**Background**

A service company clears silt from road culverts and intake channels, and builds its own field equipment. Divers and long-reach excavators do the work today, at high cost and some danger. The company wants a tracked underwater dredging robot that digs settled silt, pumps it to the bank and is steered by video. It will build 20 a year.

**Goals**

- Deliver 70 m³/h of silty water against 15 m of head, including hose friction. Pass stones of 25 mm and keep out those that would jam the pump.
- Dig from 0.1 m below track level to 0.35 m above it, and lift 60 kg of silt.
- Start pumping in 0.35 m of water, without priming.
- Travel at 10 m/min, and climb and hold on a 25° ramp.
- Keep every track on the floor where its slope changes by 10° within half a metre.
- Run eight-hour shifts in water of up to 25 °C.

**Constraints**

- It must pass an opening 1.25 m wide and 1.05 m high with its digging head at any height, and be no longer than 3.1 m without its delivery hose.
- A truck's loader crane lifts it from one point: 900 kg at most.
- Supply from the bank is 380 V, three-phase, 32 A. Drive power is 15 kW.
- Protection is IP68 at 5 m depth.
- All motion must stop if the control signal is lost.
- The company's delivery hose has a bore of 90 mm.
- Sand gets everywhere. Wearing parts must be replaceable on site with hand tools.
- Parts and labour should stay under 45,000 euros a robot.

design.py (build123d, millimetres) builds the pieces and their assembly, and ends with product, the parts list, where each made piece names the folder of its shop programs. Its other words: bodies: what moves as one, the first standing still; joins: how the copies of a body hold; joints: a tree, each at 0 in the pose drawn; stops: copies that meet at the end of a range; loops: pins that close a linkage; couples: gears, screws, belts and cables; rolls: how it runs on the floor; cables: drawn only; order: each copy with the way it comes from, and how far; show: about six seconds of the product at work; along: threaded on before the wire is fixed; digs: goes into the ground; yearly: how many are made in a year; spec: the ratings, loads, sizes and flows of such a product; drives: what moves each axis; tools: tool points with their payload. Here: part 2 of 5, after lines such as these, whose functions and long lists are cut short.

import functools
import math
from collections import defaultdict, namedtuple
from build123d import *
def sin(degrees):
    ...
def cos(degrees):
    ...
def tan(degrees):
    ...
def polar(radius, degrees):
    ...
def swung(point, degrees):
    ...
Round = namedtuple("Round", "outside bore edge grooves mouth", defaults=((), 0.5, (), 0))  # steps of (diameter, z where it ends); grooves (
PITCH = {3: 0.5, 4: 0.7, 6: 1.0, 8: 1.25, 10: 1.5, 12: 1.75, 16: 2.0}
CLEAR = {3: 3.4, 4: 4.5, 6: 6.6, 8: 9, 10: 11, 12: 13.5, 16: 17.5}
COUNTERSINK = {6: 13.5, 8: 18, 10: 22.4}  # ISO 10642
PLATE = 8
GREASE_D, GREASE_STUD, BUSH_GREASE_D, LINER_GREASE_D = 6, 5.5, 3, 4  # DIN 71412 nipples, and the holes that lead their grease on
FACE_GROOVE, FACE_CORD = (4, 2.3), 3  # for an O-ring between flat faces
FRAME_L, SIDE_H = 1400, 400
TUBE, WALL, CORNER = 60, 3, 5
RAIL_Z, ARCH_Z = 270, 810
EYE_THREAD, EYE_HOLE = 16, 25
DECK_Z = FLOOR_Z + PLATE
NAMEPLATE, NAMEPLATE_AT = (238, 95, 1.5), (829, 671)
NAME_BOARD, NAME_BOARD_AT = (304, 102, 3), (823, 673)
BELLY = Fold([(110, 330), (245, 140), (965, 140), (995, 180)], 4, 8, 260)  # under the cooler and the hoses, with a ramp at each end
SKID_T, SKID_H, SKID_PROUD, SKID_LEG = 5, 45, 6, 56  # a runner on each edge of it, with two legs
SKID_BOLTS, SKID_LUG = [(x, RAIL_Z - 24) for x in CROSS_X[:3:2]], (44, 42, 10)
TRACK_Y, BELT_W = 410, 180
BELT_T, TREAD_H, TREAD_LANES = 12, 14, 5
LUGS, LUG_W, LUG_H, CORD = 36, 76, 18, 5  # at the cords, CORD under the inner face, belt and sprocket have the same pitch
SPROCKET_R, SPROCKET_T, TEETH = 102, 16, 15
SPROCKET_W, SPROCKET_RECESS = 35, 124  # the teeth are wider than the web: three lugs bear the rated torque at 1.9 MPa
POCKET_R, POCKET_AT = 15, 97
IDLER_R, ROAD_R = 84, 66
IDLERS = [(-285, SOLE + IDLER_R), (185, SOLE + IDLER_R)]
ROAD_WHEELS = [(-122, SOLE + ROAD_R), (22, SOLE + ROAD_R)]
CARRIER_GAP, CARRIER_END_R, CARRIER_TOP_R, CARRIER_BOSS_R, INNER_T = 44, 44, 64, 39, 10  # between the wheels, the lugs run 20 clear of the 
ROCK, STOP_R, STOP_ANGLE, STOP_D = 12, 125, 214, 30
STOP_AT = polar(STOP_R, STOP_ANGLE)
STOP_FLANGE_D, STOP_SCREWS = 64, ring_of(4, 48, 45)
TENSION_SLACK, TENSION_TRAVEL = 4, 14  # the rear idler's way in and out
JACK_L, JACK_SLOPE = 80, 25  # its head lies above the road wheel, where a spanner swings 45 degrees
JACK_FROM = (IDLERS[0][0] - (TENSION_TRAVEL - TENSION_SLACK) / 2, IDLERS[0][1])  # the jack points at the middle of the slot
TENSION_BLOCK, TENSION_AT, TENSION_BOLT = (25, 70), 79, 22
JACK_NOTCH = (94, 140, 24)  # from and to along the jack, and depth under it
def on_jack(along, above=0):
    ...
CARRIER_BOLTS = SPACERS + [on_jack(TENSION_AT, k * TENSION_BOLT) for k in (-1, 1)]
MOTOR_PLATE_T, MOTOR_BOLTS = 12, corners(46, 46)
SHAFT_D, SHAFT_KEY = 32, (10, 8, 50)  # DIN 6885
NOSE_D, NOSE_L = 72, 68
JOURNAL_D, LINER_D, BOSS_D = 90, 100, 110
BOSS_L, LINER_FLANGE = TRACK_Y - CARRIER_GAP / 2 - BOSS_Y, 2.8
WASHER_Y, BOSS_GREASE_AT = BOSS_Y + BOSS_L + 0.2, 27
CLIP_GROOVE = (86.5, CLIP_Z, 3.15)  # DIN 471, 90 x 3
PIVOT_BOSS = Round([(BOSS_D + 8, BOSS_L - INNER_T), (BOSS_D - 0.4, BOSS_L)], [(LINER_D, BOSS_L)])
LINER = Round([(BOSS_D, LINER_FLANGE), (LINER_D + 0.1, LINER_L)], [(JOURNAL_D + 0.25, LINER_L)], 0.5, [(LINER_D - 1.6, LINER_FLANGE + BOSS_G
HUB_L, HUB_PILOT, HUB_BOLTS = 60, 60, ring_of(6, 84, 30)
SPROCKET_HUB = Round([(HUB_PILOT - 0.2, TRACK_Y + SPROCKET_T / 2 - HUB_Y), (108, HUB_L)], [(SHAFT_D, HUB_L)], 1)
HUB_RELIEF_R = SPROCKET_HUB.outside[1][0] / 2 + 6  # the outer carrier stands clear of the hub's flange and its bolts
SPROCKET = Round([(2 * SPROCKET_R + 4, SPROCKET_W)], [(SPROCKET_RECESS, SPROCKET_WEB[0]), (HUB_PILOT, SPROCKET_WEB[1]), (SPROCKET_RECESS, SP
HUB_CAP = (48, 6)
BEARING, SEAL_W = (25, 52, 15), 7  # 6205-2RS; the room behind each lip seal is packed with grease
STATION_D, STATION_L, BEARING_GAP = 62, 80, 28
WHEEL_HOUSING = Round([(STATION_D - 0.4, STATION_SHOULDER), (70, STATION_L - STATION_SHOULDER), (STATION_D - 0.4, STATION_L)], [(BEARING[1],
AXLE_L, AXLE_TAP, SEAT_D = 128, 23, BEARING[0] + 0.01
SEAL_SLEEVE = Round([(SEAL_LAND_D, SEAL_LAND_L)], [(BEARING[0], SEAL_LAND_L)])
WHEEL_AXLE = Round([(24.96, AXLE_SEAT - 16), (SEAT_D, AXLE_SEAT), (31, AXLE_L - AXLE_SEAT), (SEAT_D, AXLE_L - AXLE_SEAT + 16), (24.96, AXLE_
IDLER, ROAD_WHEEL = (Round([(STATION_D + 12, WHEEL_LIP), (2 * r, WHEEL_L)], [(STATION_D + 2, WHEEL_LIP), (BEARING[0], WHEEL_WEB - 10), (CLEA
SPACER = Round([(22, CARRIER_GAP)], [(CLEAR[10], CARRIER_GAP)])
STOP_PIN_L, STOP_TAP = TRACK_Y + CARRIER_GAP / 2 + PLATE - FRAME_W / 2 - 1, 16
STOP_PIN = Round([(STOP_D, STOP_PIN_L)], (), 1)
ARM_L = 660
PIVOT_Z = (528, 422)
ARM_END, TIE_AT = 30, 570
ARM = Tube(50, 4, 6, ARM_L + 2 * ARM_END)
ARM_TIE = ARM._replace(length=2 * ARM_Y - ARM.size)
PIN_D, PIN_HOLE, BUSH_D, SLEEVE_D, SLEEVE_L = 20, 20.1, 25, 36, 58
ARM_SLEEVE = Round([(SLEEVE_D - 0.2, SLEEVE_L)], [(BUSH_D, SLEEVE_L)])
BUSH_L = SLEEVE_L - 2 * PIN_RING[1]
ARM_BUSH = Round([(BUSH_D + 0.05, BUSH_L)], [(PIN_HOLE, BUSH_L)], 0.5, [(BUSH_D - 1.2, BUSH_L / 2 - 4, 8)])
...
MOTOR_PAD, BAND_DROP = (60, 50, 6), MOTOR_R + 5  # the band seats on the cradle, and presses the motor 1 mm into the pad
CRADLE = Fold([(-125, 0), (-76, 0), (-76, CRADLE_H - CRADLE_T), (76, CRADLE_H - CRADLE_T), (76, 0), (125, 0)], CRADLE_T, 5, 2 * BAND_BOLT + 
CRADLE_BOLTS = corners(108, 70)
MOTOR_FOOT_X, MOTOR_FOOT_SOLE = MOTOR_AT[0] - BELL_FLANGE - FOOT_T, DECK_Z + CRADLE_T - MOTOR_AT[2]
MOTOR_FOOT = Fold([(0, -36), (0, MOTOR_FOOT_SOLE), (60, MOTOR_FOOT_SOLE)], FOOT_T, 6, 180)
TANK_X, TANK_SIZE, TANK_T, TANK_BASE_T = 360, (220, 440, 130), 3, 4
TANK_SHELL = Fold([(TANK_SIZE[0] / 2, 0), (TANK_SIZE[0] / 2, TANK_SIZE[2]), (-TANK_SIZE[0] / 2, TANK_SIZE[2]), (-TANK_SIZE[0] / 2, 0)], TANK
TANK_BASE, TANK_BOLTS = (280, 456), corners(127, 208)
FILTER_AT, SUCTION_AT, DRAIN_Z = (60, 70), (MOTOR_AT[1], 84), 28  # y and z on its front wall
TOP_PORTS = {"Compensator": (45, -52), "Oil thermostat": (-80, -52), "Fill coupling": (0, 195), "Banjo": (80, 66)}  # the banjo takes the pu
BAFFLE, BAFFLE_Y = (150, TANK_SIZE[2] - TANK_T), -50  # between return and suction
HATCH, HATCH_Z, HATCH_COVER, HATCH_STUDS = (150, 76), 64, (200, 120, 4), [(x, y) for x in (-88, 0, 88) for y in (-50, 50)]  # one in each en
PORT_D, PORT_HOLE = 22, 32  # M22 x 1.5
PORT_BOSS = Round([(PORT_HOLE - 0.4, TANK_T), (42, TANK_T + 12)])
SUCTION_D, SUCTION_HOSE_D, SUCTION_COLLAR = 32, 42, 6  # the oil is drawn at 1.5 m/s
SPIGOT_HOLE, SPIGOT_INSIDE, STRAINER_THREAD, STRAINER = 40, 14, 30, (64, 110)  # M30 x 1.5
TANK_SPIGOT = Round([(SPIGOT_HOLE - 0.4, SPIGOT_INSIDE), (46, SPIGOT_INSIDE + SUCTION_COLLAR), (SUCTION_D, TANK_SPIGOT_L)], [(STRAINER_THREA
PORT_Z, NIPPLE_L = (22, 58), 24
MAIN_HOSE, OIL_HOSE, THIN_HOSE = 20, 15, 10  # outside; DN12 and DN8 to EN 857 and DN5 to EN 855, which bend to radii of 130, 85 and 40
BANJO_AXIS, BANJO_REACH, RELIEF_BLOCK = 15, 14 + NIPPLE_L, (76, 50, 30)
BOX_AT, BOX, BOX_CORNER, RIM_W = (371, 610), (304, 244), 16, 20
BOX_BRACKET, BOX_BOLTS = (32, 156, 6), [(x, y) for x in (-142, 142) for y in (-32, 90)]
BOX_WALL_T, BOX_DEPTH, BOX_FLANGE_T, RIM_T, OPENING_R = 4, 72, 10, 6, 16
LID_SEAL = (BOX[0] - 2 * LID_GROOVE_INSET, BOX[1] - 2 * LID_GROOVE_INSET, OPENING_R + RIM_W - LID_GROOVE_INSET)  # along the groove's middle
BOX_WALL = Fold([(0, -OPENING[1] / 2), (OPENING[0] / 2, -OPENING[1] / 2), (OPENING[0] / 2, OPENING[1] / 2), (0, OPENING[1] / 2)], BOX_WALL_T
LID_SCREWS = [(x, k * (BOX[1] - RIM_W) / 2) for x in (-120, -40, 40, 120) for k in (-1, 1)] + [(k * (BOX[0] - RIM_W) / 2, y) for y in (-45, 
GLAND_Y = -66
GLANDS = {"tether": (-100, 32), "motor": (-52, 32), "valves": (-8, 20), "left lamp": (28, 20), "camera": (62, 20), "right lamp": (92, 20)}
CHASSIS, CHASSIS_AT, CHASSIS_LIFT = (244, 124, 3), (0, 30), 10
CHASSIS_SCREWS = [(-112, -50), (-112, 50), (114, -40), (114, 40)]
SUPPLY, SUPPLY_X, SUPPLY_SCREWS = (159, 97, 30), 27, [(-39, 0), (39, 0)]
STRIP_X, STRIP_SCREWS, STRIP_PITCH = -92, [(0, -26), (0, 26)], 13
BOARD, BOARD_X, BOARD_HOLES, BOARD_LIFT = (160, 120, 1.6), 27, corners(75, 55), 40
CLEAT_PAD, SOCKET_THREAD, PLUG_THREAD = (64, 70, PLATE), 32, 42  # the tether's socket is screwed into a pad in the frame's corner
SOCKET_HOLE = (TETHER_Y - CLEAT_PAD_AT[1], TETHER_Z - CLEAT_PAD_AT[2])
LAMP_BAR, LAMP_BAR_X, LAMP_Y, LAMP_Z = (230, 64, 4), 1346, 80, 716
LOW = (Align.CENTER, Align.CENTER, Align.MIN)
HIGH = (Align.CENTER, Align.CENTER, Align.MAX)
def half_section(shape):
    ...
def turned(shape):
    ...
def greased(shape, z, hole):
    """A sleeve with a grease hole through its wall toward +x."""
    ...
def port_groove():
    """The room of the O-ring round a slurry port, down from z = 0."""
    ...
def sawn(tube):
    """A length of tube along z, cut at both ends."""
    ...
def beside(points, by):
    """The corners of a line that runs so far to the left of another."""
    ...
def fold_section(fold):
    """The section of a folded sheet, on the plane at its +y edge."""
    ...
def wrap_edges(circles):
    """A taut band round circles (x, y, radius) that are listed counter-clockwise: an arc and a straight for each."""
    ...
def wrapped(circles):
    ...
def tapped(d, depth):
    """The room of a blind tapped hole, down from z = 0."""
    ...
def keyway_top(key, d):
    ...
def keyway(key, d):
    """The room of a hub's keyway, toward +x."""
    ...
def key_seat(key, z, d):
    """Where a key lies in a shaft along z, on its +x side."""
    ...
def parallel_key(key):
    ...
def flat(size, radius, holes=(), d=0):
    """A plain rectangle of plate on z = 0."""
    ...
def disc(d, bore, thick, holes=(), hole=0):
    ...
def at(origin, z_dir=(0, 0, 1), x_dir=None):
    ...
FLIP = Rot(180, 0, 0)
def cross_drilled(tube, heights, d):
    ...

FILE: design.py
def make_skid():
    sole, back = (beside(BELLY.points, by) for by in (-SKID_PROUD, SKID_H - SKID_PROUD))
    (rear, _), (front, _), half, top, level = *SKID_BOLTS, SKID_LEG / 2, RAIL_Z - 8, back[1][1]
    crotch = (rear - half, level + (back[1][0] - rear + half) * (back[0][1] - level) / (back[1][0] - back[0][0]))
    with BuildPart() as skid:
        with BuildSketch() as face:
            Polygon(*sole, (sole[-1][0] - 10, level + 10), (front + half, top), (front - half, top), (front - half, level), (rear + half, level), (rear + half, top), (rear - half, top), crotch, back[0], align=None)
            fillet(face.vertices(), 8)
            with Locations(*SKID_BOLTS):
                Circle(CLEAR[10] / 2, mode=Mode.SUBTRACT)
        extrude(amount=SKID_T)
    return skid.part


SKID_LUG_HOLE = (0, SKID_BOLTS[0][1] - RAIL_Z + SKID_LUG[1] / 2)


def make_skid_lug():
    return flat(SKID_LUG, 3, [SKID_LUG_HOLE], 10)


BOX_BRACKET_Y = (BOX_BOLTS[0][1] + BOX_BOLTS[1][1]) / 2


def make_box_bracket():
    return flat(BOX_BRACKET, 5, [(0, y - BOX_BRACKET_Y) for x, y in BOX_BOLTS[:2]], CLEAR[8])


def make_name_board():
    return flat(NAME_BOARD, 3)


def make_nameplate():
    return flat(NAMEPLATE, 2)


def make_pipe_pad():
    return flat((*PIPE_PAD, PAD_T), 6, [(U_BOLT_X - TUBE + PIPE_PAD[0] / 2, k * U_BOLT_R) for k in (-1, 1)], CLEAR[U_BOLT_D])


def make_lamp_bar():
    return flat(LAMP_BAR, 4, [(k * LAMP_Y, LAMP_Z - ARCH_Z + TUBE + LAMP_BAR[1] / 2) for k in (-1, 0, 1)], 16.5)


def make_cleat_pad():
    return flat(CLEAT_PAD, 4, [SOCKET_HOLE], SOCKET_THREAD)


def make_doubler():
    return flat(DOUBLER, 12)


def make_base_lug():
    x, (low, high) = FRAME_L + DOUBLER[2] - CYLINDER_BASE[0], (z - CYLINDER_BASE[1] for z in BASE_LUG_Z)
    with BuildPart() as lug:
        with BuildSketch():
            add(wrapped([(x + 2, low + 2, 2), (0, 0, BASE_LUG_R), (x + 2, high - 2, 2)]))
            Circle(CYLINDER_PIN.d / 2 + 0.15, mode=Mode.SUBTRACT)
        extrude(amount=PLATE)
    return lug.part


# ================================================================ track unit
def carrier_outline(*top):
    """Round both idlers and the circles on top, with a boss under each road wheel."""
    with BuildSketch() as outline:
        add(wrapped([(IDLERS[0][0] - TENSION_TRAVEL + TENSION_SLACK, IDLERS[0][1], CARRIER_END_R), (*IDLERS[1], CARRIER_END_R), *top]))
        with Locations(*ROAD_WHEELS):
            Circle(CARRIER_BOSS_R)
        fillet([v for v in outline.vertices() if v.Y < IDLERS[0][1] and any(abs(math.dist((v.X, v.Y), p) - CARRIER_BOSS_R) < 0.01 for p in ROAD_WHEELS)], 30)
        with Locations(JACK_FROM):
            SlotCenterToCenter(TENSION_SLACK + TENSION_TRAVEL, STATION_D, mode=Mode.SUBTRACT)
        with Locations(IDLERS[1], *ROAD_WHEELS):
            Circle(STATION_D / 2, mode=Mode.SUBTRACT)
        with Locations(STOP_AT):
            Circle(STOP_D / 2 + 0.2, mode=Mode.SUBTRACT)
    return outline.sketch


def make_inner_carrier():
    with BuildPart() as plate:
        with BuildSketch():
            add(carrier_outline((0, 0, CARRIER_TOP_R)))
            Circle(BOSS_D / 2, mode=Mode.SUBTRACT)
            with Locations(*CARRIER_BOLTS):
                Circle(10 / 2, mode=Mode.SUBTRACT)
        extrude(amount=INNER_T)
    return plate.part


STOP_HOLES = [(STOP_AT[0] + x, STOP_AT[1] + y) for x, y in STOP_SCREWS]


def make_outer_carrier():
    start, end, depth = JACK_NOTCH
    with BuildPart() as plate:
        with BuildSketch():
            add(carrier_outline((*STOP_AT, 40), (*CARRIER_BOLTS[-1], 22)))
            Circle(HUB_RELIEF_R, mode=Mode.SUBTRACT)
            with Locations(Pos(*on_jack(start, -depth)) * Rot(0, 0, JACK_SLOPE)):  # a spanner reaches the jack screw and its lock nut
                RectangleRounded(end - start, 4 * depth, 8, align=(Align.MIN, Align.MIN), mode=Mode.SUBTRACT)
            with Locations(*CARRIER_BOLTS):
                Circle(CLEAR[10] / 2, mode=Mode.SUBTRACT)
            with Locations(*STOP_HOLES):
                Circle(6 / 2, mode=Mode.SUBTRACT)
        extrude(amount=PLATE)
    return plate.part


def make_pivot_boss():
    return greased(PIVOT_BOSS, BOSS_GREASE_AT, GREASE_D)


def make_liner():
    return greased(LINER, LINER_FLANGE + BOSS_GREASE_AT, LINER_GREASE_D)


def make_spacer():
    return turned(SPACER)


def make_tension_block():
    with BuildPart() as block:
        Box(*TENSION_BLOCK, CARRIER_GAP, align=LOW)
        with Locations((0, -TENSION_BOLT, 0), (0, TENSION_BOLT, 0)):
            Hole(CLEAR[10] / 2)
        with Locations(at((0, 0, CARRIER_GAP / 2), (1, 0, 0))):
            Hole(12 / 2)
    return block.part


def make_stop_pin():
    with BuildPart() as pin:
        revolve(half_section(STOP_PIN), Axis.Z)
        with Locations((0, 0, STOP_PIN_L)):
            add(tapped(8, STOP_TAP), mode=Mode.SUBTRACT)
    return pin.part


def make_stop_flange():
    return disc(STOP_FLANGE_D, CLEAR[8], PLATE, STOP_SCREWS, CLEAR[6])


def make_sprocket_blank(bore=HUB_PILOT):
    with BuildPart() as blank:
        with BuildSketch() as face:
            Circle(SPROCKET_R)
            with PolarLocations(POCKET_AT, TEETH, 90):
                Circle(POCKET_R, mode=Mode.SUBTRACT)
            fillet([v for v in face.vertices() if abs(v.Y) > 1e-6], 3)
            Circle(bore / 2, mode=Mode.SUBTRACT)
        extrude(amount=SPROCKET_W)
    return blank.part


def make_sprocket():
    with BuildPart() as sprocket:
        add(make_sprocket_blank())
        revolve(half_section(SPROCKET), Axis.Z, mode=Mode.INTERSECT)
        with Locations(*HUB_BOLTS):
            Hole(10 / 2)
    return sprocket.part


def make_sprocket_hub():
    with BuildPart() as hub:
        revolve(half_section(SPROCKET_HUB), Axis.Z)
        add(keyway(SHAFT_KEY, SHAFT_D), mode=Mode.SUBTRACT)
        with Locations(*HUB_BOLTS):
            Hole(CLEAR[10] / 2)
    return hub.part


def make_hub_cap():
    return disc(HUB_CAP[0], CLEAR[12], HUB_CAP[1])


def make_wheel_housing():
    return turned(WHEEL_HOUSING)


def make_wheel_axle():
    with BuildPart() as axle:
        revolve(half_section(WHEEL_AXLE), Axis.Z)
        with Locations(FLIP, Pos(0, 0, AXLE_L)):
            add(tapped(12, AXLE_TAP), mode=Mode.SUBTRACT)
    return axle.part


def make_seal_sleeve():
    return turned(SEAL_SLEEVE)


def make_idler():
    return turned(IDLER)


def make_road_wheel():
    return turned(ROAD_WHEEL)


def belt_circles(beyond=0):
    return [*[(x, y, IDLER_R + beyond) for x, y in IDLERS], (0, 0, SPROCKET_R + beyond)]


def belt_stations(shift):
    """Places on the belt's inner face, evenly spaced along its cords from the apex on, with +y outward."""
    edges = wrap_edges(belt_circles(CORD))
    total, stations = sum(e.length for e in edges), []
    first = edges[4].position_at(0)
    apex = sum(e.length for e in edges[:4]) + (SPROCKET_R + CORD) * math.atan2(first.X, first.Y)
    for k in range(LUGS):
        run = (apex + (k + shift) * total / LUGS) % total
        for edge in edges:
            if run <= edge.length:
                way = edge.tangent_at(run / edge.length)
                stations.append(Location(edge.position_at(run / edge.length), (0, 0, math.degrees(math.atan2(-way.Y, -way.X)))) * Pos(0, -CORD))
                break
            run -= edge.length
    return stations


def make_rubber_track():
    lane = (BELT_W + 4) / TREAD_LANES
    with BuildPart() as belt:
        with BuildSketch():
            add(wrapped(belt_circles(BELT_T)))
            add(wrapped(belt_circles()), mode=Mode.SUBTRACT)
        extrude(amount=BELT_W / 2, both=True)
        with BuildSketch():
            with Locations(*belt_stations(0)):
                Polygon((-12, 3), (-5, -LUG_H), (5, -LUG_H), (12, 3), align=None)
        extrude(amount=LUG_W / 2, both=True)
        for shift in (0, 1):  # tread blocks, staggered from lane to lane
            with BuildSketch(*[Plane.XY.offset(k * lane - BELT_W / 2) for k in range(shift, TREAD_LANES, 2)]):
                with Locations(*belt_stations(shift / 2)):
                    Polygon((-13, BELT_T - 3), (13, BELT_T - 3), (9, BELT_T + TREAD_H), (-9, BELT_T + TREAD_H), align=None)
                add(wrapped(belt_circles(BELT_T + TREAD_H)), mode=Mode.INTERSECT)
            extrude(amount=lane - 4, dir=(0, 0, 1))
    return belt.part


# ================================================================ arms
def make_arm():
    return cross_drilled(ARM, (ARM_END, ARM_END + ARM_L), SLEEVE_D)


def make_arm_tie():
    return sawn(ARM_TIE)


def make_sling_post():
    with BuildPart() as post:
        revolve(half_section(SLING_POST), Axis.Z)
        with Locations((0, 0, SLING_POST_L)):
            add(tapped(10, SLING_TAP), mode=Mode.SUBTRACT)
    return post.part


def make_arm_sleeve():
    return greased(ARM_SLEEVE, SLEEVE_L / 2, GREASE_D)


def make_arm_bush():
    return greased(ARM_BUSH, BUSH_L / 2, BUSH_GREASE_D)


def make_rod_lug():
    foot = ARM.size / 2 - ROD_LUG[1] + 2
    with BuildPart() as lug:
        with BuildSketch():
            add(wrapped([(-36, foot, 2), (26, foot, 2), (0, 0, LUG_R)]))
            Circle(CYLINDER_PIN.d / 2 + 0.15, mode=Mode.SUBTRACT)
        extrude(amount=PLATE)
    return lug.part


def pin_shape(pin):
    relief = 2 * PITCH[pin.thread]
    reliefs = [(pin.thread - 1.5 * PITCH[pin.thread], z, relief) for z in (pin.end - relief, pin.end + pin.grip)]
    return Round([(pin.thread, pin.end), (pin.d, pin.end + pin.grip), (pin.thread, 2 * pin.end + pin.grip)], (), 1, reliefs)


def flatted(pin):
    with BuildPart() as piece:
        revolve(half_section(pin_shape(pin)), Axis.Z)
        with Locations(*[Rot(0, 0, turn) * Pos(PIN_FLATS / 2, 0) for turn in (0, 180)]):
            Box(pin.d, pin.d, pin.end + pin.flats, align=(Align.MIN, Align.CENTER, Align.MIN), mode=Mode.SUBTRACT)
    return piece.part


def make_arm_pin():
    return flatted(ARM_PIN)


def make_head_pin():
    return flatted(HEAD_PIN)


def make_keeper():
    pitch = PIVOT_Z[0] - PIVOT_Z[1]
    with BuildPart() as keeper:
        with BuildSketch():
            SlotCenterToCenter(pitch, KEEPER_W, rotation=90)
            with Locations((0, -pitch / 2), (0, pitch / 2)):
                RectangleRounded(PIN_FLATS + 0.2, PIN_D + 0.6, 2, mode=Mode.SUBTRACT)
        extrude(amount=KEEPER_T)
    return keeper.part


def make_cylinder_pin():
    return turned(pin_shape(CYLINDER_PIN))


# ================================================================ head
def grille():
    """The suction port: four quarters that stop stones over 29 mm."""
    with BuildSketch() as port:
        Circle(INLET_D / 2)
        Rectangle(GRILLE_BAR, 2 * INLET_D, mode=Mode.SUBTRACT)
        Rectangle(2 * INLET_D, GRILLE_BAR, mode=Mode.SUBTRACT)
        fillet(port.vertices(), 2)
    return port.sketch


def make_hood():
    with BuildPart() as hood:
        extrude(fold_section(HOOD), HOOD_W, dir=(0, -1, 0))
        extrude(Plane.YZ.offset(-HOOD_R) * Pos(0, INLET_Z) * grille(), HOOD_T, dir=(1, 0, 0), mode=Mode.SUBTRACT)
    return hood.part


def end_plate(bore, holes, d):
    r, flat_to = HOOD_R + 8, HOOD_FLAT + 4
    with BuildPart() as plate:
        with BuildSketch() as face:
            Polygon((-r, -r), (EDGE_X + EDGE[0], -r), (r + 20, -r + 90), (r + 20, r - 46), (HOOD_BROW + 4, r), (-flat_to, r), (-r, flat_to), align=None)
            fillet(face.vertices(), 18)
            Circle(bore / 2, mode=Mode.SUBTRACT)
            with Locations(*holes):
                Circle(d / 2, mode=Mode.SUBTRACT)
        extrude(amount=PLATE)
    return plate.part


def make_motor_end_plate():
    return end_plate(SHROUD_D + 0.6, SHROUD_BOLTS, 8)


def make_bearing_end_plate():
    return end_plate(UNIT_HOLE, [(y, x) for x, y in UNIT_BOLTS], CLEAR[12])


def make_fender():
    (back, front), ramp = FENDER_X, FENDER_H / tan(FENDER_SLOPE)
    with BuildPart() as fender:
        with BuildSketch() as face:
            Polygon((back, 0), (front, 0), (front, 4), (front - ramp, FENDER_H), (back + ramp, FENDER_H), (back, 4), align=None)
            fillet(face.vertices().group_by(Axis.Y)[-1], 40)
            RectangleRounded(FENDER_NOTCH[0], 2 * FENDER_NOTCH[1], 6, mode=Mode.SUBTRACT)  # the motor's hoses pass under it
        extrude(amount=FENDER_T)
    return fender.part


def make_shroud_tube():
    return turned(SHROUD_TUBE)


def make_shroud_plate():
    with BuildPart() as plate:
        add(disc(SHROUD_NOSE_D - 3, SAE_A_PILOT + 0.25, SHROUD_PLATE_T, SAE_A_BOLTS, 12))
        with Locations(VENT_AT):
            Hole(OIL_PLUG_D / 2)
    return plate.part


def make_shroud_flange():
    return disc(SHROUD_FLANGE_D, SHROUD_D + 0.2, PLATE, SHROUD_BOLTS, CLEAR[8])


def make_thrust_ring():
    return disc(COLLAR_D, SHROUD_D + 0.4, THRUST_RING_T)


HEAD_PINS = [(x - AUGER_AT[0], z - AUGER_AT[1]) for x, z in (on_arm(ARM_L, 0, k) for k in (0, 1))]


def make_head_bracket():
    (x, top), low = HEAD_PINS[0], HEAD_PINS[1][1]
    with BuildPart() as bracket:
        with BuildSketch():
            add(wrapped([(x, top, 32), (x, low, 32), (-HOOD_R - 10, 20, 10), (20, HOOD_R + 10, 10)]))
            Polygon((-HOOD_R, -HOOD_R), (HOOD_R, -HOOD_R), (HOOD_R, HOOD_R), (-HOOD_FLAT, HOOD_R), (-HOOD_R, HOOD_FLAT), align=None, mode=Mode.SUBTRACT)
            with Locations(*HEAD_PINS):
                Circle(PIN_HOLE / 2, mode=Mode.SUBTRACT)
        extrude(amount=BRACKET_T)
    return bracket.part


def bevelled(size, nose):
    """The section of a bar whose front edge is bevelled from above."""
    width, _, thick = size
    with BuildSketch(Plane.XZ) as section:
        Polygon((0, 0), (width, 0), (width, nose), (width - (thick - nose) / tan(EDGE_BEVEL), thick), (0, thick), align=None)
    return section.sketch


def make_lip_beam():
    with BuildPart() as beam:
        extrude(bevelled(LIP, LIP_NOSE), LIP[1] / 2, both=True)
        with Locations(*EDGE_BOLTS):
            Hole(10 / 2)
    return beam.part


def make_wear_edge():
    with BuildPart() as edge:
        extrude(bevelled(EDGE, EDGE_NOSE), EDGE[1] / 2, both=True)
        with Locations(*[Pos(x, y) * FLIP for x, y in EDGE_BOLTS]):
            CounterSinkHole(CLEAR[10] / 2, COUNTERSINK[10] / 2, counter_sink_angle=90)
    return edge.part

def make_spigot():
    with BuildPart() as spigot:
        revolve(half_section(SPIGOT), Axis.Z)
        with BuildSketch():
            Circle(SPIGOT_D / 2)
            Circle(INLET_D / 2, mode=Mode.SUBTRACT)
        extrude(amount=CUFF_AT, both=True)
        split(bisect_by=Plane((0, 0, 0), z_dir=(-tan(SPIGOT_RISE), 0, 1)))
    return spigot.part


def make_auger_tube():
    return turned(AUGER_TUBE)


def make_drive_tube():
    return turned(DRIVE_TUBE)


def make_auger_collar():
    return greased(AUGER_COLLAR, COLLAR_GREASE_AT, GREASE_D)


def make_auger_disc():
    return disc(AUGER_SEAT - 0.3, AUGER_DISC_BORE, AUGER_DISC_T)


def make_auger_end():
    with BuildPart() as end:
        revolve(half_section(AUGER_END), Axis.Z)
        add(keyway(SHAFT_KEY, SHAFT_D), mode=Mode.SUBTRACT)
    return end.part


STUB_KEY_AT = AUGER_END_L / 2
DRIVE_KEYS_AT = (STUB_KEY_AT, DRIVE_STUB_L - STUB_KEY_AT)


def keyed_stub(shape, seats):
    with BuildPart() as stub:
        revolve(half_section(shape), Axis.Z)
        with Locations(*[key_seat(SHAFT_KEY, z, SHAFT_D) for z in seats]):
            add(parallel_key(SHAFT_KEY), mode=Mode.SUBTRACT)
    return stub.part


def make_auger_stub():
    return keyed_stub(AUGER_STUB, [STUB_KEY_AT])


def make_drive_stub():
    return keyed_stub(DRIVE_STUB, DRIVE_KEYS_AT)


def helical_band(hand, inner, outer, low, high, first=-90, sweep=180):
    """A rectangle swept round z, climbing the auger's pitch; at +x it lies from low to high."""
    def rail(radius, z):
        steps = [first + sweep * k / 24 for k in range(25)]
        return Edge.make_spline([Vector(*polar(radius, a), z + hand * AUGER_PITCH * a / 360) for a in steps])

    rails = [rail(inner, low), rail(outer, low), rail(outer, high), rail(inner, high)]
    sides = [Face.make_surface_from_curves(a, b) for a, b in zip(rails, rails[1:] + rails[:1])]
    ends = [Face(Wire.make_polygon([r.position_at(k) for r in rails])) for k in (0, 1)]
    return Solid(Shell(sides + ends)).fix()


def strip_holes(hand):
    """Square through a wear strip and its flight, with +z out of the strip's worn face."""
    face = FLIGHT_T / 2 + STRIP_T
    return [at((*polar(STRIP_SCREW_R, a), hand * (AUGER_PITCH * a / 360 - face)), (-sin(a) * sin(STRIP_LEAD), cos(a) * sin(STRIP_LEAD), -hand * cos(STRIP_LEAD)), (*polar(1, a), 0)) for a in STRIP_SCREW_ANGLES]


def flight(hand):
    with BuildPart() as piece:
        add(helical_band(hand, AUGER_D / 2 + 0.1, AUGER_R - STRIP_PROUD, -FLIGHT_T / 2, FLIGHT_T / 2, -89.95, 179.9))
        with Locations(*strip_holes(hand)):
            Hole(CLEAR[8] / 2)
    return piece.part


def wear_strip(hand):
    low, high = sorted(-hand * z for z in (FLIGHT_T / 2, FLIGHT_T / 2 + STRIP_T))
    with BuildPart() as strip:
        add(helical_band(hand, AUGER_R - STRIP_W, AUGER_R, low, high, -89.5, 179))
        with Locations(*[hole * Pos(0, 0, 1) for hole in strip_holes(hand)]):  # the cone runs on past the twisted face, and cuts it cleanly
            CounterSinkHole(CLEAR[8] / 2, COUNTERSINK[8] / 2 + 1, counter_sink_angle=90)
    return strip.part


def make_right_flight():
    return flight(1)


def make_left_flight():
    return flight(-1)


def make_right_wear_strip():
    return wear_strip(1)


def make_left_wear_strip():
    return wear_strip(-1)


# ================================================================ pipework
def make_top_pipe():
    return sawn(TOP_PIPE)


def make_neck_pipe():
    return sawn(NECK_PIPE)


def make_riser():
    return sawn(RISER)


def make_pipe_flange():
    return disc(FLANGE_D, PIPE_D + 0.4, FLANGE_T, FLANGE_BOLTS, CLEAR[12])


def make_pipe_gasket():
    return disc(FLANGE_D, PIPE_D - 2 * PIPE_WALL, GASKET_T, FLANGE_BOLTS, CLEAR[12])


def outlet_plate(bore, thick):
    with BuildPart() as plate:
        with BuildSketch():
            RectangleRounded(*RISER_FLANGE, 10)
            Circle(bore / 2, mode=Mode.SUBTRACT)
            with Locations(*RISER_BOLTS):
                Circle(CLEAR[10] / 2, mode=Mode.SUBTRACT)
        extrude(amount=thick)
    return plate.part


def make_riser_flange():
    return outlet_plate(RISER_D + 0.4, RISER_FLANGE_T)


def make_riser_gasket():
    return outlet_plate(RISER_BORE, GASKET_T)


def make_hose_tail():
    return turned(HOSE_TAIL)


def make_pump_guard():
    with BuildPart() as guard:
        extrude(fold_section(GUARD), GUARD.width, dir=(0, -1, 0))
        with BuildSketch():
            with Locations((RISER_Y - GUARD_AT[1], GUARD_AT[0] - RISER_X)):
                Circle(RISER_D / 2 + 6)
                with Locations(*[(y, x) for x, y in RISER_BOLTS[:2]]):
                    Circle(CLEAR[10] / 2)
        extrude(amount=GUARD.thick, mode=Mode.SUBTRACT)
    return guard.part


# ================================================================ slurry pump
def spiral(wall, end, ears=()):
    """The volute's outline at its parting: two half circles that open toward the throat, which ends in a round under the outlet."""
    outer, inner, step = OUTLET_X + THROAT / 2 + wall, OUTLET_X - THROAT / 2 - wall, SPIRAL_GROWTH / 4
    back, small = outer - 2 * step, outer - 3 * step
    tongue = (inner, math.sqrt(small**2 - (inner + step) ** 2))
    with BuildSketch() as outline:
        with BuildLine():
            ThreePointArc((outer, 0), (step, step - outer), (-back, 0))
            ThreePointArc((-back, 0), (-step, small), tongue)
            Polyline(tongue, (inner, OUTLET_Y), (outer, OUTLET_Y), (outer, 0))
        make_face()
        with Locations(Pos(OUTLET_X, OUTLET_Y) * Rot(0, 0, -90)):
            Circle(end)
        for x, y in ears:
            with Locations(Pos(x, y) * Rot(0, 0, math.degrees(math.atan2(y, x))) * Pos(-EAR_W, 0)):
                SlotCenterToCenter(2 * EAR_W, EAR_W)
        fillet([v for v in outline.vertices() if is_corner(outline.edges(), v)], 5)
    return outline.sketch


def is_corner(edges, vertex):
    a, b = (edge.tangent_at(t) for edge in edges for t in (0, 1) if (edge.position_at(t) - Vector(vertex)).length < 1e-4)
    return a.cross(b).length > 0.01


def drafted(outline, half, radius):
    """A body that tapers both ways from z = 0, with the edges of its two faces rounded."""
    with BuildPart() as body:
        extrude(outline, half, dir=(0, 0, 1), taper=CAST_DRAFT)
        fillet(max(body.faces(), key=lambda face: abs(face.center().Z)).edges(), radius)
        mirror(about=Plane.XY)
    return body.part


@functools.cache
def volute_outside():
    return drafted(spiral(VOLUTE_WALL, OUTLET_BOSS_R, COVER_EARS + VOLUTE_EARS), VOLUTE_HALF + CAST_STOCK, 2.5)


@functools.cache
def volute_room():
    return drafted(spiral(0, OUTLET_ROOM_R), THROAT / 2, 8)


OUTLET_DEPTH = VOLUTE_HALF - THROAT / 2 + 5


def make_volute():
    with BuildPart() as volute:
        add(volute_outside())
        add(volute_room(), mode=Mode.SUBTRACT)
        Box(600, 600, 2 * VOLUTE_HALF, mode=Mode.INTERSECT)
        Hole(COVER_BORE / 2)
        chamfer(volute.edges().filter_by(GeomType.CIRCLE).filter_by(lambda e: abs(e.radius - COVER_BORE / 2) < 0.01 and abs(e.center().Z) > VOLUTE_HALF - 0.01), COVER_LEAD)
        with Locations(*COVER_EARS, *VOLUTE_EARS):
            Hole(EAR_HOLE / 2)
        with Locations((OUTLET_X, OUTLET_Y, VOLUTE_HALF)):
            Hole(RISER_BORE / 2, OUTLET_DEPTH)
            add(port_groove(), mode=Mode.SUBTRACT)
    return volute.part


def make_suction_cover(grooved=True):
    with BuildPart() as cover:
        with BuildSketch():
            add(wrapped([(*ear, 20) for ear in COVER_EARS]))
            Circle(INLET_D / 2, mode=Mode.SUBTRACT)
            for holes, d in ((COVER_EARS, CLEAR[12]), (WEAR_SCREWS, CLEAR[6])):
                with Locations(*holes):
                    Circle(d / 2, mode=Mode.SUBTRACT)
        extrude(amount=COVER_T)
        if grooved:
            with Locations((0, 0, COVER_T)):
                add(port_groove(), mode=Mode.SUBTRACT)
    return cover.part


WEAR_HOLES = [(x, -y) for x, y in WEAR_SCREWS]  # the plate lies with its back downward


def make_wear_plate():
    with BuildPart() as plate:
        revolve(half_section(WEAR_PLATE), Axis.Z)
        with Locations(*[(x, y, WEAR_PLATE_T) for x, y in WEAR_HOLES]):
            add(tapped(6, WEAR_TAP), mode=Mode.SUBTRACT)
    return plate.part


def make_back_plate():
    with BuildPart() as plate:
        revolve(half_section(BACK_PLATE), Axis.Z)
        with Locations(*BACK_BOLTS):
            Hole(CLEAR[8] / 2)
        with Locations(*[(x, y, BACK_L) for x, y in HOUSING_BOLTS]):
            add(tapped(8, HOUSING_TAP), mode=Mode.SUBTRACT)
    return plate.part


OIL_PLUG = at((0, HOUSING_D / 2, CARRIER_SPIGOT + CARRIER_T / 2), (0, 1, 0))


def make_seal_carrier():
    with BuildPart() as carrier:
        revolve(half_section(SEAL_CARRIER), Axis.Z)
        with BuildSketch(Plane.XY.offset(CARRIER_SPIGOT)):
            Circle(AIR_ROOM_D / 2)
            Circle(AIR_ROOM_BOSS / 2, mode=Mode.SUBTRACT)
        extrude(amount=AIR_ROOM_H, mode=Mode.SUBTRACT)
        with Locations(*HOUSING_BOLTS):
            Hole(CLEAR[8] / 2)
        with Locations(OIL_PLUG):
            Hole(OIL_PLUG_D / 2, OIL_PLUG_TAP)
            Hole((OIL_PLUG_D - OIL_PLUG_PITCH) / 2, OIL_WAY_L)
    return carrier.part


SAE_A_TAP = 24


def flanged_housing(shape, bolts, d):
    with BuildPart() as housing:
        revolve(half_section(shape), Axis.Z)
        with Locations(*bolts):
            Hole(CLEAR[d] / 2)
        with Locations(*[(x, y, shape.outside[-1][1]) for x, y in SAE_A_BOLTS]):
            add(tapped(10, SAE_A_TAP), mode=Mode.SUBTRACT)
    return housing.part


def make_bearing_housing():
    return flanged_housing(BEARING_HOUSING, HOUSING_BOLTS, 8)


SHAFT_TAP = 18


def make_pump_shaft():
    with BuildPart() as shaft:
        revolve(half_section(PUMP_SHAFT), Axis.Z)
        for key, z, d in PUMP_KEYS:
            with Locations(key_seat(key, z, d)):
                add(parallel_key(key), mode=Mode.SUBTRACT)
        with Locations(FLIP):
            add(tapped(8, SHAFT_TAP), mode=Mode.SUBTRACT)
    return shaft.part


def make_bearing_spacer():
    return turned(BEARING_SPACER)


GRUB_HOLE = at((-COUPLING.outside[0][0] / 2, 0, COUPLING_GRUB), (-1, 0, 0))


def make_coupling_sleeve():
    with BuildPart() as sleeve:
        revolve(half_section(COUPLING), Axis.Z)
        add(keyway(SAE_KEY, SAE_SHAFT), mode=Mode.SUBTRACT)
        with Locations(GRUB_HOLE):
            Hole(6 / 2, 12)
    return sleeve.part


def impeller_casting(stock=0):
    tip, nose, shroud, shroud_back, back = IMPELLER_Z
    reach = IMPELLER_D / 2 - VANE_T / 2 - 3
    with BuildPart() as wheel:
        with BuildSketch(Plane.XY.offset(shroud)):
            Circle(IMPELLER_D / 2)
        extrude(amount=shroud_back - shroud)
        with BuildSketch(Plane.XY.offset(shroud)):
            Circle(IMPELLER_HUB / 2)
        extrude(amount=nose - shroud - stock)
        with BuildSketch(Plane.XY.offset(shroud)):
            with BuildLine(mode=Mode.PRIVATE) as camber:  # swept back against the turning
                ThreePointArc(polar(VANE_FROM, 0), polar((VANE_FROM + reach) / 2 - 2, -VANE_SWEEP * 0.55), polar(reach, -VANE_SWEEP))
            with PolarLocations(0, VANES):
                SlotArc(camber.edge(), VANE_T)
        extrude(amount=shroud - tip, dir=(0, 0, -1))
        fillet([edge for wire in wheel.faces().filter_by(Plane.XY).sort_by(Axis.Z)[-2].inner_wires() for edge in wire.edges()], 2)
        with BuildSketch(Plane.XY.offset(shroud_back)):
            Circle(IMPELLER_HUB / 2)
            with PolarLocations(sum(BACK_VANE_R) / 2, BACK_VANES):
                SlotOverall(BACK_VANE_R[1] - BACK_VANE_R[0], BACK_VANE_T)
        extrude(amount=back - shroud_back + stock)
        fillet([edge for wire in wheel.faces().filter_by(Plane.XY).filter_by_position(Axis.Z, shroud_back, shroud_back)[0].inner_wires() for edge in wire.edges()], 1.5)
    return wheel.part


def make_impeller():
    with BuildPart() as impeller:
        add(impeller_casting())
        Hole(IMPELLER_BORE / 2)
        add(keyway(PUMP_KEYS[0][0], IMPELLER_BORE), mode=Mode.SUBTRACT)
    return impeller.part


IMPELLER_WASHER = (32, 4)


def make_impeller_washer():
    return disc(IMPELLER_WASHER[0], CLEAR[8], IMPELLER_WASHER[1])


FOOT_EARS = [swung(ear, VOLUTE_TURN) for ear in COVER_EARS + VOLUTE_EARS]
FOOT_OUTLET = (RISER_X - PUMP_X, RISER_Y)
FOOT_TAPS = {8: BACK_BOLTS, 10: [(FOOT_OUTLET[0] + x, FOOT_OUTLET[1] + y) for x, y in RISER_BOLTS], 12: FOOT_EARS}


def make_pump_foot():
    """The plate that carries volute, back plate and riser, and is screwed up under the deck."""
    side = RISER_Y - RISER_FLANGE[1] / 2 + 14
    rim = [(FOOT_BOLTS[2][0], side), FOOT_BOLTS[3], FOOT_EARS[1], FOOT_EARS[4], FOOT_BOLTS[1], FOOT_BOLTS[0], (-30, side)]
    with BuildPart() as foot:
        with BuildSketch():
            add(wrapped([(*point, 15) for point in rim]))
            Circle(COVER_BORE / 2 + 1, mode=Mode.SUBTRACT)
            for d, holes in (*FOOT_TAPS.items(), (CLEAR[10], FOOT_BOLTS), (RISER_BORE, [FOOT_OUTLET])):
                with Locations(*holes):
                    Circle(d / 2, mode=Mode.SUBTRACT)
        extrude(amount=PUMP_FOOT_T)
    return foot.part


# ================================================================ power pack and tank
def make_bell_housing():
    with BuildPart() as bell:
        add(flanged_housing(BELL_HOUSING, BELL_BOLTS, 10))
        with Locations(*[(x, y, BELL_L) for x, y in BELL_FLUTES]):
            Hole(BELL_FLUTE[0] / 2, BELL_FLUTE[1])
    return bell.part


def make_motor_foot():
    """An angle that is bolted to the bell housing's flange, clear of its body."""
    with BuildPart() as angle:
        extrude(fold_section(MOTOR_FOOT), MOTOR_FOOT.width, dir=(0, -1, 0))
        with BuildSketch(Plane.YZ):
            Circle(BELL_HOUSING.outside[1][0] / 2 + 3)
            with Locations(*LOWER_BELL_BOLTS):
                Circle(CLEAR[10] / 2)
        extrude(amount=FOOT_T, mode=Mode.SUBTRACT)
        with Locations(*[(BAND_X + x - MOTOR_FOOT_X, y, MOTOR_FOOT_SOLE) for x, y in CRADLE_BOLTS if x < 0]):
            Hole(CLEAR[8] / 2, FOOT_T)
    return angle.part


def make_motor_cradle():
    with BuildPart() as cradle:
        extrude(fold_section(CRADLE), CRADLE.width, dir=(0, -1, 0))
        with Locations(*CRADLE_BOLTS, (0, -BAND_BOLT), (0, BAND_BOLT)):
            Hole(CLEAR[8] / 2)
    return cradle.part


def make_motor_pad():
    return flat(MOTOR_PAD, 4)


BAND_TOE, BAND_BEND = BAND_BOLT + 13, 3


def make_motor_band():
    sole, r = -BAND_DROP, MOTOR_R + BAND_T
    with BuildPart() as band:
        with BuildSketch(Plane.XZ):
            with BuildLine():
                FilletPolyline((MOTOR_R, 0), (MOTOR_R, sole), (BAND_TOE, sole), radius=BAND_BEND + BAND_T)
                Line((BAND_TOE, sole), (BAND_TOE, sole + BAND_T))
                FilletPolyline((BAND_TOE, sole + BAND_T), (r, sole + BAND_T), (r, 0), radius=BAND_BEND)
                mirror(about=Plane.YZ)
                CenterArc((0, 0), MOTOR_R, 0, 180)
                CenterArc((0, 0), r, 0, 180)
            make_face()
        extrude(amount=BAND_W / 2, both=True)
        with Locations((-BAND_BOLT, 0), (BAND_BOLT, 0)):
            Hole(CLEAR[8] / 2)
    return band.part


def make_tank_base():
    return flat((*TANK_BASE, TANK_BASE_T), 8, TANK_BOLTS, CLEAR[8])


TANK_PORTS = {piece: Pos(*point, TANK_SIZE[2]) for piece, point in TOP_PORTS.items()}
TANK_PORTS |= {"Check valve": at((TANK_SIZE[0] / 2, *FILTER_AT), (1, 0, 0), (0, 0, 1)), "Drain plug": at((-TANK_SIZE[0] / 2, 0, DRAIN_Z), (-1, 0, 0))}
TANK_OUTLET = at((TANK_SIZE[0] / 2, *SUCTION_AT), (1, 0, 0))


def make_tank_shell():
    with BuildPart() as shell:
        extrude(fold_section(TANK_SHELL), TANK_SHELL.width, dir=(0, -1, 0))
        with Locations(*TANK_PORTS.values()):
            Hole(PORT_HOLE / 2, TANK_T + 1)
        with Locations(TANK_OUTLET):
            Hole(SPIGOT_HOLE / 2, TANK_T + 1)
    return shell.part


def make_tank_end():
    with BuildPart() as end:
        with BuildSketch() as face:
            Rectangle(TANK_SIZE[0] - TANK_T, TANK_SIZE[2] - TANK_T / 2, align=(Align.CENTER, Align.MIN))
            fillet(face.vertices().group_by(Axis.Y)[-1], TANK_SHELL.radius + TANK_T / 2)
            with Locations((0, HATCH_Z)):
                RectangleRounded(*HATCH, 20, mode=Mode.SUBTRACT)
        extrude(amount=TANK_T)
    return end.part


def make_tank_cover():
    return flat(HATCH_COVER, 10, HATCH_STUDS, CLEAR[6])


def make_tank_gasket():
    with BuildPart() as gasket:
        add(flat((*HATCH_COVER[:2], GASKET_T), 10, HATCH_STUDS, 8))
        with BuildSketch():
            RectangleRounded(*HATCH, 20)
        extrude(amount=GASKET_T, mode=Mode.SUBTRACT)
    return gasket.part


def make_tank_baffle():
    with BuildPart() as baffle:
        with BuildSketch() as face:
            Rectangle(*BAFFLE, align=(Align.MAX, Align.MIN))
            chamfer(face.vertices().group_by(Axis.X)[-1], 10)  # air and the last oil get past
        extrude(amount=TANK_T)
    return baffle.part


def make_tank_spigot():
    with BuildPart() as spigot:
        revolve(half_section(TANK_SPIGOT), Axis.Z)
        Cylinder(STRAINER_THREAD / 2, SPIGOT_INSIDE, align=LOW, mode=Mode.SUBTRACT)
    return spigot.part


def make_port_boss():
    with BuildPart() as boss:
        revolve(half_section(PORT_BOSS), Axis.Z)
        Hole(PORT_D / 2)
    return boss.part


# ================================================================ control box
def make_box_back():
    with BuildPart() as back:
        with BuildSketch():
            RectangleRounded(*BOX, BOX_CORNER)
            with Locations(*BOX_BOLTS):
                Circle(8 / 2, mode=Mode.SUBTRACT)
            for x, d in GLANDS.values():
                with Locations((x, GLAND_Y)):
                    Circle(d / 2, mode=Mode.SUBTRACT)
        extrude(amount=PLATE)
    return back.part


def make_box_wall():
    with BuildPart() as wall:
        extrude(fold_section(BOX_WALL), BOX_DEPTH, dir=(0, -1, 0))
    return wall.part


def lid_outline(border, hole):
    with BuildSketch() as outline:
        RectangleRounded(*BOX, BOX_CORNER)
        if border:
            RectangleRounded(BOX[0] - 2 * border, BOX[1] - 2 * border, OPENING_R + RIM_W - border, mode=Mode.SUBTRACT)
        if hole:
            with Locations(*LID_SCREWS):
                Circle(hole / 2, mode=Mode.SUBTRACT)
    return outline.sketch


def make_box_flange(stock=0):
    with BuildPart() as flange:
        extrude(lid_outline(RIM_W + BOX_WALL_T, 6), BOX_FLANGE_T + stock)
    return flange.part


def make_lid_blank():
    with BuildPart() as lid:
        extrude(lid_outline(0, CLEAR[6]), PLATE)
    return lid.part


def make_lid():
    (length, width, corner), (wide, deep) = LID_SEAL, FACE_GROOVE
    with BuildPart() as lid:
        add(make_lid_blank())
        with BuildSketch():
            RectangleRounded(length + wide, width + wide, corner + wide / 2)
            RectangleRounded(length - wide, width - wide, corner - wide / 2, mode=Mode.SUBTRACT)
        extrude(amount=deep, mode=Mode.SUBTRACT)
    return lid.part


def make_lid_rim():
    with BuildPart() as rim:
        extrude(lid_outline(RIM_W, 0), RIM_T)
        with Locations(*[(x, y, RIM_T) for x, y in LID_SCREWS]):
            CounterSinkHole(CLEAR[6] / 2, COUNTERSINK[6] / 2, counter_sink_angle=90)
    return rim.part


CHASSIS_TAPS = [(BOARD_X + x, y) for x, y in BOARD_HOLES] + [(STRIP_X + x, y) for x, y in STRIP_SCREWS]


def make_chassis():
    with BuildPart() as chassis:
        with BuildSketch():
            RectangleRounded(*CHASSIS[:2], 8)
            for points, d in ((CHASSIS_SCREWS, CLEAR[4]), ([(SUPPLY_X + x, y) for x, y in SUPPLY_SCREWS], CLEAR[3]), (CHASSIS_TAPS, 3)):
                with Locations(*points):
                    Circle(d / 2, mode=Mode.SUBTRACT)
        extrude(amount=CHASSIS[2])
    return chassis.part


def make_controller_board():
    return flat(BOARD, 2, BOARD_HOLES, 3.2)


# ================================================================ bought parts
HEXAGON = {3: (5.5, 2, 2.4), 6: (10, 4, 5.2), 8: (13, 5.3, 6.8), 10: (16, 6.4, 8.4), 12: (18, 7.5, 10.8), 16: (24, 10, 14.8)}  # across flats, head, nut
SOCKET_HEAD = {3: (5.5, 2.5), 4: (7, 3), 6: (10, 5), 8: (13, 6), 10: (16, 8), 12: (18, 10)}  # head, key


def hexagon(flats, height):
    with BuildPart() as head:
        with BuildSketch():
            RegularPolygon(flats / 2, 6, major_radius=False)
        extrude(amount=height)
        Cone(0.49 * flats + height / tan(40), 0.49 * flats, height, align=LOW, mode=Mode.INTERSECT)
    return head.part


def make_screw(standard, d, length):
    with BuildPart() as screw:
        Cylinder(d / 2, length, align=HIGH)
        chamfer(screw.edges().sort_by(Axis.Z)[0], min(0.6, d / 8))
        if standard == "ISO4017":
            add(hexagon(*HEXAGON[d][:2]))
        else:
            if standard == "ISO4762":
                Cylinder(SOCKET_HEAD[d][0] / 2, d, align=LOW)
            elif standard == "ISO10642":
                Cone(d / 2, 1.12 * d, 0.62 * d, align=HIGH)
            with BuildSketch(screw.faces().sort_by(Axis.Z)[-1]):
                RegularPolygon(SOCKET_HEAD[d][1] / 2 * {"ISO4762": 1, "ISO10642": 0.8, "ISO4026": 0.6}[standard], 6, major_radius=False)
            extrude(amount=-d / 2, mode=Mode.SUBTRACT)
    return screw.part


def make_locking_bolt(d, length):
    flats, height, _ = HEXAGON[d]
    with BuildPart() as bolt:
        Cylinder(d / 2, length, align=HIGH)
        chamfer(bolt.edges().sort_by(Axis.Z)[0], 0.6)
        Cylinder(1.1 * d, 0.15 * d, align=LOW)  # flange, serrated underneath
        add(hexagon(flats, height + 0.3 * d))
    return bolt.part


def make_nut(standard, d):
    flats, _, height = HEXAGON[d]
    with BuildPart() as nut:
        add(hexagon(flats, height))
        if standard == "ISO7040":
            with Locations((0, 0, height)):
                Cone(0.47 * flats, 0.4 * flats, 0.3 * d, align=LOW)
        Hole(d / 2)
    return nut.part


def make_bearing_inner(size=BEARING, shoulder=33.6):
    return turned(Round([(shoulder, size[2])], [(size[0], size[2])], 0.3))


def make_bearing_outer(size=BEARING, shoulder=33.6):
    return turned(Round([(size[1], size[2])], [(shoulder + 0.1, size[2])], 0.3))


def make_grease_nipple():
    with BuildPart() as nipple:
        with BuildSketch(Plane.XZ):
            Polygon((0, -GREASE_STUD), (GREASE_D / 2, -GREASE_STUD), (GREASE_D / 2, 0), (2.4, 3), (2.4, 6), (3.25, 7.5), (3.25, 8.5), (2.2, 10.5), (0, 10.5), align=None)
        revolve(axis=Axis.Z)
        add(hexagon(7, 3))
    return nipple.part


def make_oil_plug():
    with BuildPart() as plug:
        Cylinder(OIL_PLUG_D / 2, OIL_PLUG_L, align=HIGH)
        with BuildSketch():
            RegularPolygon(2.5, 6, major_radius=False)
        extrude(amount=-4, mode=Mode.SUBTRACT)
    return plug.part


def make_seal(d, outside, width=SEAL_W):
    r, far = d / 2, outside / 2
    with BuildPart() as seal:
        with BuildSketch(Plane.XZ):
            Polygon((r + 1.5, 0), (far - 0.5, 0), (far, 0.7), (far, width), (far - 2, width), (far - 2, 2), (r + 2.3, 2), (r + 2.3, width - 0.5), (r + 1.5, width - 0.5), (r, width - 2), (r + 1.4, 2), (r, 0.6), align=None)
        revolve(axis=Axis.Z)
    return seal.part


def make_circlip():
    inner = CLIP_GROOVE[0] / 2
    with BuildPart() as clip:
        with BuildSketch():
            with Locations((0, 1.6)):
                Circle(inner + 6.6)
            with Locations((0, -inner - 4)):
                RectangleRounded(26, 10, 2)
            Circle(inner, mode=Mode.SUBTRACT)
            with Locations((0, -inner)):
                Rectangle(9, 30, mode=Mode.SUBTRACT)
            with Locations((-8.5, -inner - 4.5), (8.5, -inner - 4.5)):
                Circle(1.75, mode=Mode.SUBTRACT)
        extrude(amount=3)
    return clip.part


def make_o_ring(bore, cord):
    with BuildPart() as ring:
        Torus((bore + cord) / 2, cord / 2)
    return ring.part


def make_seal_seat():
    return turned(Round([(SEAL_D + 0.1, SEAL_SEAT_L)], [(27, SEAL_SEAT_L)]))  # with its rubber cup; the spring holds it against the shoulder


def make_seal_bellows():
    with BuildPart() as bellows:
        with BuildSketch(Plane.XZ):
            with Locations((24.2 / 2, 0)):  # grips the shaft
                Rectangle(7.3, SEAL_HEAD_L, align=(Align.MIN, Align.MAX))
            with Locations(*[(19.4, -z) for z in (8, 12, 16)]):  # between the coils of its spring
                Circle(1, mode=Mode.SUBTRACT)
        revolve(axis=Axis.Z)
    return bellows.part


def make_eye_bolt():
    with BuildPart() as bolt:
        Cylinder(EYE_THREAD / 2, 27, align=HIGH)
        Cylinder(17.5, 5.5, align=LOW)
        with Locations((0, 0, 5.5)):
            Cone(17, 4, 6.5, align=LOW)
        with Locations(Location((0, 0, 31), (90, 0, 0))):
            Torus(24, 7)
    return bolt.part


def hose_end(d):
    """A port's nipple with the swivel nut of its hose, up from z = 0."""
    with BuildPart() as end:
        add(hexagon(d + 5, NIPPLE_L / 2))
        Cylinder(d / 2 + 1.5, NIPPLE_L, align=LOW)
    return end.part


def sae_flange(hole):
    with BuildSketch() as flange:
        add(wrapped([(*SAE_A_BOLTS[1], 13), (0, 1, 47), (*SAE_A_BOLTS[0], 13), (0, -1, 47)]))
        with Locations(*SAE_A_BOLTS):
            Circle(hole / 2, mode=Mode.SUBTRACT)
    return flange.sketch


MOTOR_FLANGE_T, ORBIT_D, ORBIT_L, PORT_TAP = 14, 84, 150, 13
ORBIT_BACK = ORBIT_L + RELIEF_BLOCK[2]
ORBIT_PORTS = [(-20, 0, -ORBIT_BACK), (20, 0, -ORBIT_BACK)]

def orbital_case(flange, nose, nose_length, root):
    with BuildPart() as case:
        extrude(flange, MOTOR_FLANGE_T, dir=(0, 0, -1))
        Cylinder(nose / 2, nose_length, align=LOW)
        Cylinder(ORBIT_D / 2, ORBIT_L, align=HIGH)
        with BuildSketch(*[Plane.XY.offset(-z) for z in (70, 80, 128)]):  # seams of wear plate, gear set and end cover
            Circle(ORBIT_D)
            Circle(ORBIT_D / 2 - 1, mode=Mode.SUBTRACT)
        extrude(amount=1.5, mode=Mode.SUBTRACT)
        with Locations((0, 0, -ORBIT_L)):  # the cross-port relief valve, with its two cartridges
            Box(*RELIEF_BLOCK, align=HIGH)
        with Locations(*[at((0, k * RELIEF_BLOCK[1] / 2, -ORBIT_L - RELIEF_BLOCK[2] / 2), (0, k, 0)) for k in (-1, 1)]):
            add(hexagon(19, 14))
        with Locations(*ORBIT_PORTS):
            Cylinder(PORT_D / 2, PORT_TAP, align=LOW, mode=Mode.SUBTRACT)
        with Locations((0, 0, root - 0.1)):
            Cylinder(20.05, 100, align=LOW, mode=Mode.SUBTRACT)
    return case.part


def keyed_shaft(root, collar, shoulder, d, length, key):
    with BuildPart() as shaft:
        with Locations((0, 0, root)):
            Cylinder(collar / 2, shoulder - root, align=LOW)
        with Locations((0, 0, shoulder)):
            Cylinder(d / 2 - 0.01, length, align=LOW)
        chamfer(shaft.edges().sort_by(Axis.Z)[-1], 1)
        with Locations(key_seat(key, shoulder + length / 2, d)):
            add(parallel_key(key))
    return shaft.part


def make_wheel_motor():
    with BuildSketch() as flange:
        RectangleRounded(118, 118, 13)
        with Locations(*MOTOR_BOLTS):
            Circle(CLEAR[10] / 2, mode=Mode.SUBTRACT)
    return orbital_case(flange.sketch, NOSE_D, NOSE_L, 20)


WHEEL_SHAFT_END = NOSE_L + 4 + HUB_L - 2


def make_wheel_motor_shaft():
    with BuildPart() as shaft:
        add(keyed_shaft(20, 40, NOSE_L + 4, SHAFT_D, HUB_L - 2, SHAFT_KEY))
        with Locations((0, 0, WHEEL_SHAFT_END)):
            add(tapped(12, 26), mode=Mode.SUBTRACT)
    return shaft.part


def make_auger_motor():
    return orbital_case(sae_flange(CLEAR[12]), SAE_A_PILOT, 6, -40)


def make_auger_motor_shaft():
    return keyed_shaft(-40, 40, SHROUD_PLATE_T + 4, SHAFT_D, AUGER_END_L, SHAFT_KEY)


OLDHAM_GRUBS = [at((0.01 - SHAFT_D / 2, 0, z), (-1, 0, 0)) for z in (STUB_KEY_AT, OLDHAM_L - STUB_KEY_AT)]


def make_oldham_coupling():
    """Two keyed hubs; their tongues and the slider between them lie under a grease cover"""
    with BuildPart() as coupling:
        revolve(half_section(OLDHAM), Axis.Z)
        with BuildSketch(Plane.XY, Plane.XY.offset((OLDHAM_L + SLIDER_T) / 2)):
            Circle(SHAFT_D / 2)
            Rectangle(keyway_top(SHAFT_KEY, SHAFT_D), SHAFT_KEY[0], align=(Align.MIN, Align.CENTER))
        extrude(amount=(OLDHAM_L - SLIDER_T) / 2, mode=Mode.SUBTRACT)
        with Locations(*OLDHAM_GRUBS):
            Hole(6 / 2, SHAFT_D / 2)
    return coupling.part


GEAR_BODY, OIL_PUMP_PORT = (80, 104, 98), 56
REAR_SECTION, REAR_SECTION_UP = (64, 72, 66), 11  # the small pump of the pair; both draw through one inlet
PISTON_BARREL, PORT_BLOCK = (84, 85), (80, 96, 40)
SAE_ROOT, SAE_NECK, SAE_BEARING = 30, 30, (42, 12)  # the shaft inside its case, and the bearing that holds it there
PUMP_MOTOR_PORTS = [at((x, PORT_BLOCK[1] / 2, -PISTON_BARREL[1] - PORT_BLOCK[2] / 2), (0, 1, 0)) for x in (-22, 22)]
CASE_DRAIN = at((0, PISTON_BARREL[0] / 2, -50), (0, 1, 0))


def sae_case(body):
    with BuildPart() as case:
        extrude(sae_flange(SAE_A_HOLE), MOTOR_FLANGE_T, dir=(0, 0, -1))
        Cylinder(SAE_A_PILOT / 2, 6, align=LOW)
        add(body)
        with Locations((0, 0, -SAE_ROOT - 0.1)):
            Cylinder(SAE_NECK / 2 + 0.05, 2 * SAE_ROOT, align=LOW, mode=Mode.SUBTRACT)
            Cylinder(SAE_BEARING[0] / 2 + 0.05, SAE_BEARING[1] + 0.2, align=LOW, mode=Mode.SUBTRACT)
    return case.part


def make_sae_shaft():
    with BuildPart() as shaft:
        add(keyed_shaft(-SAE_ROOT, SAE_NECK, 7, SAE_SHAFT, SAE_SHAFT_L, SAE_KEY))
        with Locations((0, 0, -SAE_ROOT)):
            Cylinder(SAE_BEARING[0] / 2, SAE_BEARING[1], align=LOW)
    return shaft.part


def make_pump_motor():
    with BuildPart() as body:
        Cylinder(PISTON_BARREL[0] / 2, PISTON_BARREL[1], align=HIGH)
        with BuildSketch(Plane.XY.offset(-PISTON_BARREL[1])):
            RectangleRounded(*PORT_BLOCK[:2], 3)
        extrude(amount=-PORT_BLOCK[2])
        with Locations(*PUMP_MOTOR_PORTS):
            add(hose_end(MAIN_HOSE))
        with Locations(CASE_DRAIN):
            Cylinder(12, 4, align=HIGH)
            add(hose_end(OIL_HOSE))
    return sae_case(body.part)


SUCTION_DROP = MOTOR_AT[2] - DECK_Z - TANK_BASE_T - SUCTION_AT[1]
SUCTION_ELBOW, PRESSURE_ELBOW = 44, 34
PRESSURE_PORT = at((0, -(GEAR_BODY[1] + PRESSURE_ELBOW) / 2, -OIL_PUMP_PORT - PRESSURE_ELBOW / 2), (0, 0, -1))
REAR_FACE = Pos(0, -REAR_SECTION_UP, -GEAR_BODY[2] - REAR_SECTION[2]) * FLIP
SUCTION_PORT = at((0, SUCTION_DROP, -OIL_PUMP_PORT - SUCTION_ELBOW / 2), (0, 0, -1))
SUCTION_HOSE_L = MOTOR_AT[0] - BELL_L - OIL_PUMP_PORT - SUCTION_ELBOW / 2 - TANK_X - TANK_SIZE[0] / 2 - SUCTION_COLLAR - 1
